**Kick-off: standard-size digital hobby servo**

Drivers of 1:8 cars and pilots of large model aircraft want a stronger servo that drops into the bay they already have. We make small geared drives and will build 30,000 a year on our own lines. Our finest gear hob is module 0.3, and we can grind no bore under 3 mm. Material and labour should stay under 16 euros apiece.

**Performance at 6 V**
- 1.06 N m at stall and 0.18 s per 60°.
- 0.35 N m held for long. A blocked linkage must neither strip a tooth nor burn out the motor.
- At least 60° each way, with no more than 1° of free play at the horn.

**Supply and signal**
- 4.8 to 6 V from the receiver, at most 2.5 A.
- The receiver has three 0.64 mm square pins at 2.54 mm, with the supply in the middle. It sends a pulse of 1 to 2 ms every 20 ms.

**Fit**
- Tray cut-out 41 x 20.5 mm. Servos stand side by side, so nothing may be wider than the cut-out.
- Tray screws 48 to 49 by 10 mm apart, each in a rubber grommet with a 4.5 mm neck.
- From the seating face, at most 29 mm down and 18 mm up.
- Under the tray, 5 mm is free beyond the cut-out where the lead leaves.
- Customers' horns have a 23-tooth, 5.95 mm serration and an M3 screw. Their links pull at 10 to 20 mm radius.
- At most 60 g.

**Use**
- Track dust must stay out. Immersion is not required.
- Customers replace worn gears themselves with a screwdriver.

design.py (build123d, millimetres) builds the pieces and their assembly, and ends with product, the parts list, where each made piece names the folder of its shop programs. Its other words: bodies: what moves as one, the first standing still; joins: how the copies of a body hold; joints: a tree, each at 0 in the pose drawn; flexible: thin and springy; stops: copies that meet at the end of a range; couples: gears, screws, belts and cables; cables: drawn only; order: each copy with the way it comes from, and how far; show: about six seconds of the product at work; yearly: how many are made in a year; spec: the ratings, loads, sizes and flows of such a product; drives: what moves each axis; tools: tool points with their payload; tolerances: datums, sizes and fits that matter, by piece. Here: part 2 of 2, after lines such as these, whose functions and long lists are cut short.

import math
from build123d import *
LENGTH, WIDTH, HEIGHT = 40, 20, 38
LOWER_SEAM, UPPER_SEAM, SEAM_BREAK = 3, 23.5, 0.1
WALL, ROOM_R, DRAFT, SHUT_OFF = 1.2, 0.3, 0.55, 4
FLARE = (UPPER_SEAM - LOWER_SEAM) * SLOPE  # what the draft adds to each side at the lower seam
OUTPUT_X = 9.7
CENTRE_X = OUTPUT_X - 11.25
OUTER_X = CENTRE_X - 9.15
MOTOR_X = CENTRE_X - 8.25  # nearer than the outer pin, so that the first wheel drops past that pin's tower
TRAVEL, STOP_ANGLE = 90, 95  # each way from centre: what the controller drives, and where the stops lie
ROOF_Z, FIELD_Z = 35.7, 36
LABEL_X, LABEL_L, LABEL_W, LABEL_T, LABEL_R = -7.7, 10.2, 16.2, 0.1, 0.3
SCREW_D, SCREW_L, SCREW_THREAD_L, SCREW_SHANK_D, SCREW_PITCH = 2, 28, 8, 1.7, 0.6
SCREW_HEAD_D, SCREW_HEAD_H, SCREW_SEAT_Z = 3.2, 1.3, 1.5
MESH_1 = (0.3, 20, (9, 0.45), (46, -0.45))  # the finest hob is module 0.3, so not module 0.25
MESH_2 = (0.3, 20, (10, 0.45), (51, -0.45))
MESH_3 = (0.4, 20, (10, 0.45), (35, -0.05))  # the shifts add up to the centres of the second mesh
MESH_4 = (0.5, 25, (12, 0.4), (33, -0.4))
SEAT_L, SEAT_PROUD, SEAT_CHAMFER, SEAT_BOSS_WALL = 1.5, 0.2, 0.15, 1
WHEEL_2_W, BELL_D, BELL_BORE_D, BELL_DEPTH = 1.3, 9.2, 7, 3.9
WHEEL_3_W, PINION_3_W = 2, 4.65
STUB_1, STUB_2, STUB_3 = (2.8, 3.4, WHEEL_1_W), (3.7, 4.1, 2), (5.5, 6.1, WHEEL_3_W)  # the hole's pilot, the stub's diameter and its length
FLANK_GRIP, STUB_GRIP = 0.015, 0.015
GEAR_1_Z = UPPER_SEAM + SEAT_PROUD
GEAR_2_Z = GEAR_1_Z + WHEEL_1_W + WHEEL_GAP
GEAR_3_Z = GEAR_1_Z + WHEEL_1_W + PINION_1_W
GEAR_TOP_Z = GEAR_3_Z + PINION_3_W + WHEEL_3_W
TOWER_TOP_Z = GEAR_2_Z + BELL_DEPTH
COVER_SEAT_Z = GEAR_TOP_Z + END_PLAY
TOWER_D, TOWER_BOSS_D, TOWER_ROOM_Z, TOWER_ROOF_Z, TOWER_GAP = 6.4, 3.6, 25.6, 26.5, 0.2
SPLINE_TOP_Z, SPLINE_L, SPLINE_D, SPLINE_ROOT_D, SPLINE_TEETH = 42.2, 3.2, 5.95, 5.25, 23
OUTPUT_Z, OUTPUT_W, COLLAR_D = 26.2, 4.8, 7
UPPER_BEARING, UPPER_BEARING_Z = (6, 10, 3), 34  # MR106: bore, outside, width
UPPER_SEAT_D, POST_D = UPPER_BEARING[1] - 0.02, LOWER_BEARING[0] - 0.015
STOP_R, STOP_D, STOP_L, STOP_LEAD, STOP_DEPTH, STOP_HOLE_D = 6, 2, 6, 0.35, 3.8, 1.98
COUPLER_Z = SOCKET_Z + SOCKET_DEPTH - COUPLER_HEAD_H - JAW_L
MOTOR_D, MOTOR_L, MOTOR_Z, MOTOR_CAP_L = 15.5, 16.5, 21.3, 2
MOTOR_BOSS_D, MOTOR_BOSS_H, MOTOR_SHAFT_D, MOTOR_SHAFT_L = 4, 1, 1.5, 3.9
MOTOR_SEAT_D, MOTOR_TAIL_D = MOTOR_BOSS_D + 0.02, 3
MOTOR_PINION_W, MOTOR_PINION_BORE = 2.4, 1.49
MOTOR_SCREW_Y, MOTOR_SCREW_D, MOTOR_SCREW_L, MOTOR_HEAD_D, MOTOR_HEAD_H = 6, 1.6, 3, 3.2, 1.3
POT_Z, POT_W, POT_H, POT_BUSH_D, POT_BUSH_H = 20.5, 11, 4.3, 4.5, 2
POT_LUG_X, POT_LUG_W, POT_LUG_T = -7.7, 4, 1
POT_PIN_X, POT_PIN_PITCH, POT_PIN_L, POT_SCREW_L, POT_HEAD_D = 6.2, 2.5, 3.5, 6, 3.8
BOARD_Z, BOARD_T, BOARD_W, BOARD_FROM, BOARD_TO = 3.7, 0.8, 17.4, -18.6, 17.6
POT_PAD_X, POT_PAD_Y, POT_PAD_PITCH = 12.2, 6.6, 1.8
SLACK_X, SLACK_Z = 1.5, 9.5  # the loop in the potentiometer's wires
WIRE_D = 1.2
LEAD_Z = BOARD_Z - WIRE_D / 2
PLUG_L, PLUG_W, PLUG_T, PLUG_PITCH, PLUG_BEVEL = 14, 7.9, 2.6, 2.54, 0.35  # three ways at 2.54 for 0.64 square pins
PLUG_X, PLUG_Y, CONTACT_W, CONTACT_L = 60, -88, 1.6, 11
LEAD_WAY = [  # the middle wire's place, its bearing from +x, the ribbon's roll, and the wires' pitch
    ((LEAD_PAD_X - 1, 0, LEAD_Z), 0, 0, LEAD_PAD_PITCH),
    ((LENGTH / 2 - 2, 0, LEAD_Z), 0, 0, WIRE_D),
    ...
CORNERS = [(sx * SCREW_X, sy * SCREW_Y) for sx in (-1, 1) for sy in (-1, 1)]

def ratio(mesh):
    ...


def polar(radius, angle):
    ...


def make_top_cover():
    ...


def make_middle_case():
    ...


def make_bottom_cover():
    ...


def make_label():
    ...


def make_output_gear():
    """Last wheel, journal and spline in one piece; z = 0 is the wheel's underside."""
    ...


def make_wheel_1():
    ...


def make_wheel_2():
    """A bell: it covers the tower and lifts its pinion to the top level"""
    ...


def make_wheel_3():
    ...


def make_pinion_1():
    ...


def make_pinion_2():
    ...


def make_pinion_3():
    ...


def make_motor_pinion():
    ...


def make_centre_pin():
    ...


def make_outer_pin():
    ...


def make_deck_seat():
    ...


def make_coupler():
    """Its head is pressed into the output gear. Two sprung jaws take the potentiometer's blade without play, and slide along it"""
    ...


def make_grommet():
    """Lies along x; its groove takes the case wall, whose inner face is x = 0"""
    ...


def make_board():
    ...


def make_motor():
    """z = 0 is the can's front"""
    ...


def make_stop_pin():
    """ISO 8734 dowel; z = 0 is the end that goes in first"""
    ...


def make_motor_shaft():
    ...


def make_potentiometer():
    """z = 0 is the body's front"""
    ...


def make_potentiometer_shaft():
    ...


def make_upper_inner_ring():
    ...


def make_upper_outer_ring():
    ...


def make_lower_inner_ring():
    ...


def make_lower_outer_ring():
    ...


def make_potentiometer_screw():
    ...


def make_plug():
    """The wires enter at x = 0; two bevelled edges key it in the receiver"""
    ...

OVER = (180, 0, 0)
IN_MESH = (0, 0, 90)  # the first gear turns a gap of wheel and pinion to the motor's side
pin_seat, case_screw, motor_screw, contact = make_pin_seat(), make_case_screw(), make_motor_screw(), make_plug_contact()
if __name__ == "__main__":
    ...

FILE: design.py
    assembly = Compound(children=[
        Location() * make_middle_case(),  # Middle case-1
        Location() * make_top_cover(),  # Top cover-1
        Location() * make_bottom_cover(),  # Bottom cover-1
        Location((LABEL_X, 0, FIELD_Z - LABEL_T)) * make_label(),  # Label-1
        *[Location((x, y, SCREW_SEAT_Z), OVER) * case_screw for x, y in CORNERS],  # Case screw
        Location((CENTRE_X, 0, GEAR_1_Z - SEAT_L)) * make_deck_seat(),  # Deck seat-1
        *[Location((x, 0, COVER_SEAT_Z)) * pin_seat for x in (CENTRE_X, OUTER_X)],  # Pin seat
        Location((CENTRE_X, 0, GEAR_1_Z - SEAT_L)) * make_centre_pin(),  # Centre pin-1
        Location((OUTER_X, 0, TOWER_ROOF_Z)) * make_outer_pin(),  # Outer pin-1
        Location((MOTOR_X, 0, MOTOR_Z)) * make_motor(),  # Motor-1
        Location((MOTOR_X, 0, MOTOR_Z)) * make_motor_shaft(),  # Motor shaft-1
        Location((MOTOR_X, 0, MOTOR_Z + MOTOR_SHAFT_L - MOTOR_PINION_W)) * make_motor_pinion(),  # Motor pinion-1
        *[Location((MOTOR_X, side * MOTOR_SCREW_Y, UPPER_SEAM - MOTOR_HEAD_H)) * motor_screw for side in (-1, 1)],  # Motor screw
        Location((CENTRE_X, 0, GEAR_1_Z), IN_MESH) * make_wheel_1(),  # First wheel-1
        Location((CENTRE_X, 0, GEAR_1_Z), IN_MESH) * make_pinion_1(),  # First pinion-1
        Location((OUTER_X, 0, GEAR_2_Z)) * make_wheel_2(),  # Second wheel-1
        Location((OUTER_X, 0, TOWER_TOP_Z)) * make_pinion_2(),  # Second pinion-1
        Location((CENTRE_X, 0, GEAR_TOP_Z - WHEEL_3_W)) * make_wheel_3(),  # Third wheel-1
        Location((CENTRE_X, 0, GEAR_TOP_Z), OVER) * make_pinion_3(),  # Third pinion-1
        Location((OUTPUT_X, 0, OUTPUT_Z)) * make_output_gear(),  # Output gear-1
        Location((OUTPUT_X + STOP_R, 0, OUTPUT_Z + OUTPUT_W - STOP_DEPTH)) * make_stop_pin(),  # Stop pin-1
        Location((OUTPUT_X, 0, UPPER_BEARING_Z)) * make_upper_inner_ring(),  # Upper bearing inner ring-1
        Location((OUTPUT_X, 0, UPPER_BEARING_Z)) * make_upper_outer_ring(),  # Upper bearing outer ring-1
        Location((OUTPUT_X, 0, OUTPUT_Z)) * make_lower_inner_ring(),  # Lower bearing inner ring-1
        Location((OUTPUT_X, 0, OUTPUT_Z)) * make_lower_outer_ring(),  # Lower bearing outer ring-1
        Location((OUTPUT_X, 0, COUPLER_Z)) * make_coupler(),  # Coupler-1
        Location((OUTPUT_X, 0, POT_Z)) * make_potentiometer(),  # Potentiometer-1
        Location((OUTPUT_X, 0, POT_Z)) * make_potentiometer_shaft(),  # Potentiometer shaft-1
        Location((OUTPUT_X + POT_LUG_X, 0, POT_Z - POT_H), OVER) * make_potentiometer_screw(),  # Potentiometer screw-1
        Location((0, 0, BOARD_Z + BOARD_T), OVER) * make_board(),  # Board-1
        Location((LENGTH / 2 + FLARE - WALL, 0, LEAD_Z)) * make_grommet(),  # Grommet-1
        Location((PLUG_X, PLUG_Y, 0)) * make_plug(),  # Plug-1
        *[Location((PLUG_X - PLUG_L + 1, PLUG_Y + k * PLUG_PITCH, PLUG_T / 2)) * contact for k in (-1, 0, 1)],  # Plug contact
    ])


def lead_wire(k, finish):
    """One of the three wires that lie side by side: k = -1 signal, 0 supply, 1 ground."""
    through = []
    for (x, y, z), bearing, roll, pitch in LEAD_WAY:
        east, north = polar(1, math.radians(bearing))
        across, drop = polar(k * pitch, math.radians(roll))
        through.append(["case", (x - across * north, y + across * east, z - drop), (east, north, 0)])
    return {"d": WIRE_D, "finish": finish, "through": through}


def potentiometer_wire(k, finish):
    """With a loop of slack, so that the board can be lifted out and soldered"""
    pin_x, pad_x, level = OUTPUT_X + POT_PIN_X + 0.45, POT_PAD_X + k * POT_PAD_PITCH, SLACK_Z + k
    way = [((pin_x, k * POT_PIN_PITCH, POT_Z - POT_H - 0.4), (0, 0, -1)),
           ((pin_x - 5, k * POT_PIN_PITCH - 1, level), (-1, 0, 0)),
           ((SLACK_X, 2.5, level), (0, 1, 0)),
           ((pad_x - 3, POT_PAD_Y, level), (1, 0, 0)),
           ((pad_x, POT_PAD_Y, BOARD_Z + BOARD_T + 0.5), (0, 0, -1)),
           ((pad_x, POT_PAD_Y, BOARD_Z), (0, 0, -1))]
    return {"d": 0.6, "finish": finish, "through": [["case", point, heading] for point, heading in way]}


def axis_of(name, x):
    return {"name": name, "type": "hinge", "on": "case", "moves": name, "at": [x, 0, GEAR_3_Z], "axis": [0, 0, 1]}


def seat_fits(seats):
    """The bands of moulded seats, which are placed from the first: the centre pin's."""
    return [{"at": seats[0], "size": SEAT_BAND}, *[{"at": at, "size": SEAT_BAND, "position": SEAT_POSITION} for at in seats[1:]]]


def stub_fit(gear, stub, z=0):
    """The bands of a pinion's stub and of its hole, which begins at z in the wheel."""
    _, d, length = stub
    return {f"{gear} pinion": {"features": [{"at": [d / 2, 0, length / 2], "size": STUB_BAND}]},
            f"{gear} wheel": {"features": [{"at": [(d - STUB_GRIP) / 2, 0, z + length / 2], "size": STUB_BAND}]}}


CASE = {"material": "PBT-GF30", "finish": "#1e1d1d plastic"}
BRASS = {"material": "brass C360", "finish": "brass"}
GEAR_STEEL = {"material": "alloy steel 42CrMo4", "finish": "steel"}
PIN_STEEL = {"material": "bearing steel 100Cr6", "finish": "steel"}
MOTOR = "brushed DC motor 15.5 x 16.5, 6 V, 15500 rpm, 7 mNm and 2.1 A at stall"
POTENTIOMETER = "servo potentiometer 11 mm, 5k linear, 220 degrees, flatted shaft 3"
UPPER = {"bought": "ball bearing MR106ZZ 6 x 10 x 3", "material": "steel", "finish": "steel"}
LOWER = {"bought": "ball bearing MR95ZZ 5 x 9 x 3", "material": "steel", "finish": "steel"}
PLUG = "servo lead with plug, 3-way female connector, 2.54 pitch, 6 V 3 A"
DECK_SEATS = [[CENTRE_X, 0, GEAR_1_Z - SEAT_L / 2], [OUTPUT_X + POST_D / 2, 0, OUTPUT_Z + 1], [MOTOR_X - MOTOR_SEAT_D / 2, 0, MOTOR_Z + 1]]
COVER_SEATS = [[CENTRE_X, 0, COVER_SEAT_Z + 1], [OUTPUT_X + UPPER_SEAT_D / 2, 0, UPPER_BEARING_Z + 1], [OUTER_X, 0, COVER_SEAT_Z + 1]]
SEAT_BAND, TOWER_BAND, POST_BAND, SEAT_POSITION, STUB_BAND = [-0.035, 0.035], [-0.015, 0.015], [-0.01, 0.01], 0.1, [-0.007, 0.007]

product = {
    "name": "Digital hobby servo, standard size, metal gears",
    "yearly": 30000,
    "pieces": {
        "Top cover": {"folder": "top_cover", **CASE},
        "Middle case": {"folder": "middle_case", **CASE},
        "Bottom cover": {"folder": "bottom_cover", **CASE},
        "Label": {"folder": "label", "material": "PET", "finish": "#e9d996 plastic"},
        "Output gear": {"folder": "output_gear", **BRASS},
        "First wheel": {"folder": "first_wheel", **BRASS},
        "Second wheel": {"folder": "second_wheel", **BRASS},
        "Third wheel": {"folder": "third_wheel", **GEAR_STEEL},
        "Motor pinion": {"folder": "motor_pinion", **GEAR_STEEL},
        "First pinion": {"folder": "first_pinion", **GEAR_STEEL},
        "Second pinion": {"folder": "second_pinion", **GEAR_STEEL},
        "Third pinion": {"folder": "third_pinion", **GEAR_STEEL},
        "Centre pin": {"folder": "centre_pin", **PIN_STEEL},
        "Outer pin": {"folder": "outer_pin", **PIN_STEEL},
        "Deck seat": {"folder": "deck_seat", **BRASS},
        "Pin seat": {"folder": "pin_seat", **BRASS},
        "Coupler": {"folder": "coupler", "material": "acetal (POM)", "finish": "white plastic", "flexible": True},
        "Grommet": {"folder": "grommet", "material": "rubber NBR", "finish": "black rubber"},
        "Board": {"folder": "board", "material": "FR4", "finish": "green plastic"},
        "Motor": {"bought": MOTOR, "material": "steel", "finish": "zinc steel", "grams": 15,
                  "threads": [{"male": False, "d": MOTOR_SCREW_D, "pitch": 0.35, "from": [0, side * MOTOR_SCREW_Y, 0], "to": [0, side * MOTOR_SCREW_Y, -MOTOR_SCREW_L]} for side in (-1, 1)]},
        "Motor shaft": {"bought": MOTOR, "material": "steel", "finish": "steel", "grams": 0.3},
        "Potentiometer": {"bought": POTENTIOMETER, "material": "PBT", "finish": "black plastic", "grams": 0.9},
        "Potentiometer shaft": {"bought": POTENTIOMETER, "material": "PBT", "finish": "black plastic", "grams": 0.15},
        "Upper bearing inner ring": {**UPPER, "grams": 0.22},
        "Upper bearing outer ring": {**UPPER, "grams": 0.5},
        "Lower bearing inner ring": {**LOWER, "grams": 0.17},
        "Lower bearing outer ring": {**LOWER, "grams": 0.43},
        "Stop pin": {"bought": f"hardened dowel pin {STOP_D} m6 x {STOP_L}, steel, ISO 8734", "material": "hardened steel, 60 HRC", "finish": "ground steel", "grams": 0.15},
        "Case screw": {"bought": "thread-forming screw for plastics 2 x 28, small pan head, cross recess", "material": "steel", "finish": "zinc steel", "grams": 0.6,
                       "threads": [{"male": True, "d": SCREW_D, "pitch": -SCREW_PITCH, "from": [0, 0, SCREW_THREAD_L - SCREW_L], "to": [0, 0, -SCREW_L]}]},
        "Motor screw": {"bought": f"ISO7045 M{MOTOR_SCREW_D}x{MOTOR_SCREW_L}"},  # fitted with thread lock
        "Potentiometer screw": {"bought": f"TAPPING {SCREW_D}x{POT_SCREW_L}"},
        "Plug": {"bought": PLUG, "material": "PA6", "finish": "black plastic", "grams": 0.25},
        "Plug contact": {"bought": PLUG, "material": "phosphor bronze", "finish": "gold", "grams": 0.08},
    },
    "bodies": {
        "case": ["Middle case-1"],
        "output": ["Output gear-1", "Stop pin-1", "Coupler-1", "Potentiometer shaft-1", "Upper bearing inner ring-1", "Lower bearing outer ring-1"],
        "third gear": ["Third wheel-1", "Third pinion-1"],
        "second gear": ["Second wheel-1", "Second pinion-1"],
        "first gear": ["First wheel-1", "First pinion-1"],
        "rotor": ["Motor shaft-1", "Motor pinion-1"],
    },
    "joins": [
        ["Deck seat-1", "Middle case-1", "press"], ["Centre pin-1", "Deck seat-1", "press"], ["Outer pin-1", "Middle case-1", "press"],
        ["Pin seat-1", "Top cover-1", "press"], ["Pin seat-2", "Top cover-1", "press"],
        ["Motor pinion-1", "Motor shaft-1", "press"],
        ["First pinion-1", "First wheel-1", "press"], ["Second pinion-1", "Second wheel-1", "press"], ["Third pinion-1", "Third wheel-1", "press"],
        ["Stop pin-1", "Output gear-1", "press"], ["Coupler-1", "Output gear-1", "press"], ["Coupler-1", "Potentiometer shaft-1", "clamp"],
        # Each bearing is also shut in between a shoulder of the case and one of the gear. That alone keeps the lower one on its post.
        ["Upper bearing outer ring-1", "Top cover-1", "press"],
        ["Board-1", "Motor-1", "solder"], ["Label-1", "Top cover-1", "glue"],
    ],
    "joints": [
        {**axis_of("output", OUTPUT_X), "range": [-STOP_ANGLE, STOP_ANGLE]},
        axis_of("third gear", CENTRE_X),
        axis_of("second gear", OUTER_X),
        axis_of("first gear", CENTRE_X),
        axis_of("rotor", MOTOR_X),
    ],
    "stops": [{"joint": "output", "at": end, "between": ["Stop pin-1", "Top cover-1"]} for end in (-STOP_ANGLE, STOP_ANGLE)],
    "couples": [
        {"follows": "third gear", "drive": "output", "ratio": -ratio(MESH_4), "between": ["Third pinion-1", "Output gear-1"]},
        {"follows": "second gear", "drive": "third gear", "ratio": -ratio(MESH_3), "between": ["Second pinion-1", "Third wheel-1"]},
        {"follows": "first gear", "drive": "second gear", "ratio": -ratio(MESH_2), "between": ["First pinion-1", "Second wheel-1"]},
        {"follows": "rotor", "drive": "first gear", "ratio": -ratio(MESH_1), "between": ["Motor pinion-1", "First wheel-1"]},
    ],
    # Through lead and bridge the stalled motor draws 2 A and gives 6.6 mN m; x 251 x 0.65 is 1.08 N m, of which a third can be held for long.
    "drives": [{"joint": "output", "by": ["Motor-1", "Motor shaft-1"], "rated": 0.35, "peak": 1.06, "speed": 333, "brake": False}],
    "tools": [{"on": "Output gear-1", "at": [OUTPUT_X, 0, SPLINE_TOP_Z], "payload_kg": 5.4}],  # the stalled pull on a horn of 20, which acts across the axis at the horn's end
    # Rails: 4.8 to 6 V, 2 A stalled, from the receiver by the red and black wires to the bridge (Q1 to Q4) and the regulator (U2);
    #   4 V, 10 mA, from the regulator to the controller (U1), the gates of the bridge and the potentiometer.
    # Motor: driven by the bridge through its two tags, which are soldered into the board.
    # Potentiometer: three wires to the board, its wiper to an analogue input. Command: the blue wire, to a timer input.
    # The controller's firmware closes the loop, and guards the motor: after 3 s at full duty without movement of the potentiometer it falls back
    #   to a third of the duty (0.7 A, 1.3 W) until the output moves again. Before it reverses the motor, it shorts the tags
    #   through the bridge until the potentiometer shows less than a fifth of full speed, which keeps the peak to 2.4 A.
    #   It is loaded through the test pads, and is not written here
    # There is no brake and no stop circuit: cutting the supply takes the torque away.
    "cables": [
        lead_wire(-1, "#1f6fd6 plastic"), lead_wire(0, "#d8283c plastic"), lead_wire(1, "black plastic"),
        potentiometer_wire(-1, "green plastic"), potentiometer_wire(0, "yellow plastic"), potentiometer_wire(1, "red plastic"),
    ],
    "order": [
        {"put": ["Middle case-1"]},
        {"put": ["Deck seat-1"], "from": [0, 0, 1], "travel": 10},
        {"put": ["Centre pin-1", "Outer pin-1"], "from": [0, 0, 1], "travel": 10},
        {"group": "motor", "steps": [{"put": ["Motor-1", "Motor shaft-1"]}, {"put": ["Motor pinion-1"], "from": [0, 0, 1], "travel": 5}]},
        {"put": ["@motor"], "from": [0, 0, -1], "travel": 25},
        {"put": ["Motor screw-1", "Motor screw-2"], "from": [0, 0, 1], "travel": 15},
        {"put": ["Potentiometer-1", "Potentiometer shaft-1"], "from": [0, 0, -1], "travel": 32},
        {"put": ["Potentiometer screw-1"], "from": [0, 0, -1], "travel": 22},
        # The lead is threaded through the grommet and soldered to the board first, so these three go in as one
        {"put": ["Board-1"], "from": [0, 0, -1], "travel": 6},
        {"put": ["Grommet-1"], "from": [0, 0, -1], "travel": 6},
        {"put": ["Plug-1", "Plug contact-1", "Plug contact-2", "Plug contact-3"], "from": [0, 0, 1], "travel": 10},
        # The shop grinds no bore under 3, so the hardened second pinion's bore is lapped to size, once its wheel is on
        # Pins and meshes are greased as the gears go on. The lower bearing slides on by hand, so from here the case stays upright until the top cover is on.
        {"group": "first gear", "steps": [{"put": ["First wheel-1"]}, {"put": ["First pinion-1"], "from": [0, 0, 1], "travel": 4}]},
        {"put": ["@first gear"], "from": [0, 0, 1], "travel": 13},
        {"put": ["Lower bearing inner ring-1", "Lower bearing outer ring-1"], "from": [0, 0, 1], "travel": 10},
        {"group": "second gear", "steps": [{"put": ["Second wheel-1"]}, {"put": ["Second pinion-1"], "from": [0, 0, 1], "travel": 4}]},
        {"put": ["@second gear"], "from": [0, 0, 1], "travel": 12},
        # The output gear slides on with the potentiometer and the stop pin at mid travel.
        {"group": "output gear", "steps": [{"put": ["Output gear-1"]}, {"put": ["Stop pin-1"], "from": [0, 0, 1], "travel": 16}, {"put": ["Coupler-1"], "from": [0, 0, -1], "travel": 8}]},
        {"put": ["@output gear"], "from": [0, 0, 1], "travel": 10},
        {"group": "third gear", "steps": [{"put": ["Third wheel-1"]}, {"put": ["Third pinion-1"], "from": [0, 0, -1], "travel": 4}]},
        {"put": ["@third gear"], "from": [0, 0, 1], "travel": 17},
        {"group": "top cover", "steps": [{"put": ["Top cover-1"]}, {"put": ["Pin seat-1", "Pin seat-2"], "from": [0, 0, -1], "travel": 13},
                                         {"put": ["Upper bearing inner ring-1", "Upper bearing outer ring-1"], "from": [0, 0, -1], "travel": 15}]},
        {"put": ["@top cover"], "from": [0, 0, 1], "travel": 20},
        {"put": ["Bottom cover-1"], "from": [0, 0, -1], "travel": 6},
        {"put": [f"Case screw-{n}" for n in (1, 2, 3, 4)], "from": [0, 0, -1], "travel": 31},
        # The play at the horn is measured first. Over 1 degree, the servo gets an output gear that is hobbed 0.075 less deep, with teeth 0.07 thicker
        {"put": ["Label-1"], "from": [0, 0, 1], "travel": 8},
    ],
    "show": [
        {"move": {"output": TRAVEL}, "seconds": 1.2},
        {"move": {"output": -TRAVEL}, "seconds": 2},
        {"move": {"output": 45}, "seconds": 1.2},
        {"move": {"output": -45}, "seconds": 0.9},
        {"move": {"output": 0}, "seconds": 0.7},
    ],
    # The mould's steel is corrected after the first shots, so that the seats that set the gears' centres lie true.
    # The post gets its place in turning, so the case is then located by the centre pin's seat.
    # With all their play, no mesh then opens by more than 0.1, and each keeps a contact ratio over 1.05.
    "tolerances": {
        "Middle case": {"datums": [[0, WIDTH / 4, UPPER_SEAM], *DECK_SEATS[:2]],
                        "features": [*seat_fits(DECK_SEATS[::2]), {"at": DECK_SEATS[1], "size": POST_BAND, "position": SEAT_POSITION},
                                     {"at": [OUTER_X, 0, TOWER_TOP_Z - 1], "size": TOWER_BAND, "position": SEAT_POSITION}]},
        "Top cover": {"datums": [[0, (WIDTH - WALL) / 2, UPPER_SEAM], *COVER_SEATS[:2]], "features": seat_fits(COVER_SEATS)},
        "Motor pinion": {"features": [{"at": [0, 0, MOTOR_PINION_W / 2], "size": [-0.006, 0]}]},
        **stub_fit("First", STUB_1), **stub_fit("Second", STUB_2, BELL_DEPTH), **stub_fit("Third", STUB_3),
    },
    "spec": {"grams": 50, "volts": 6, "loads": [{"joint": "output", "newton_metres": 1.06}]},
}
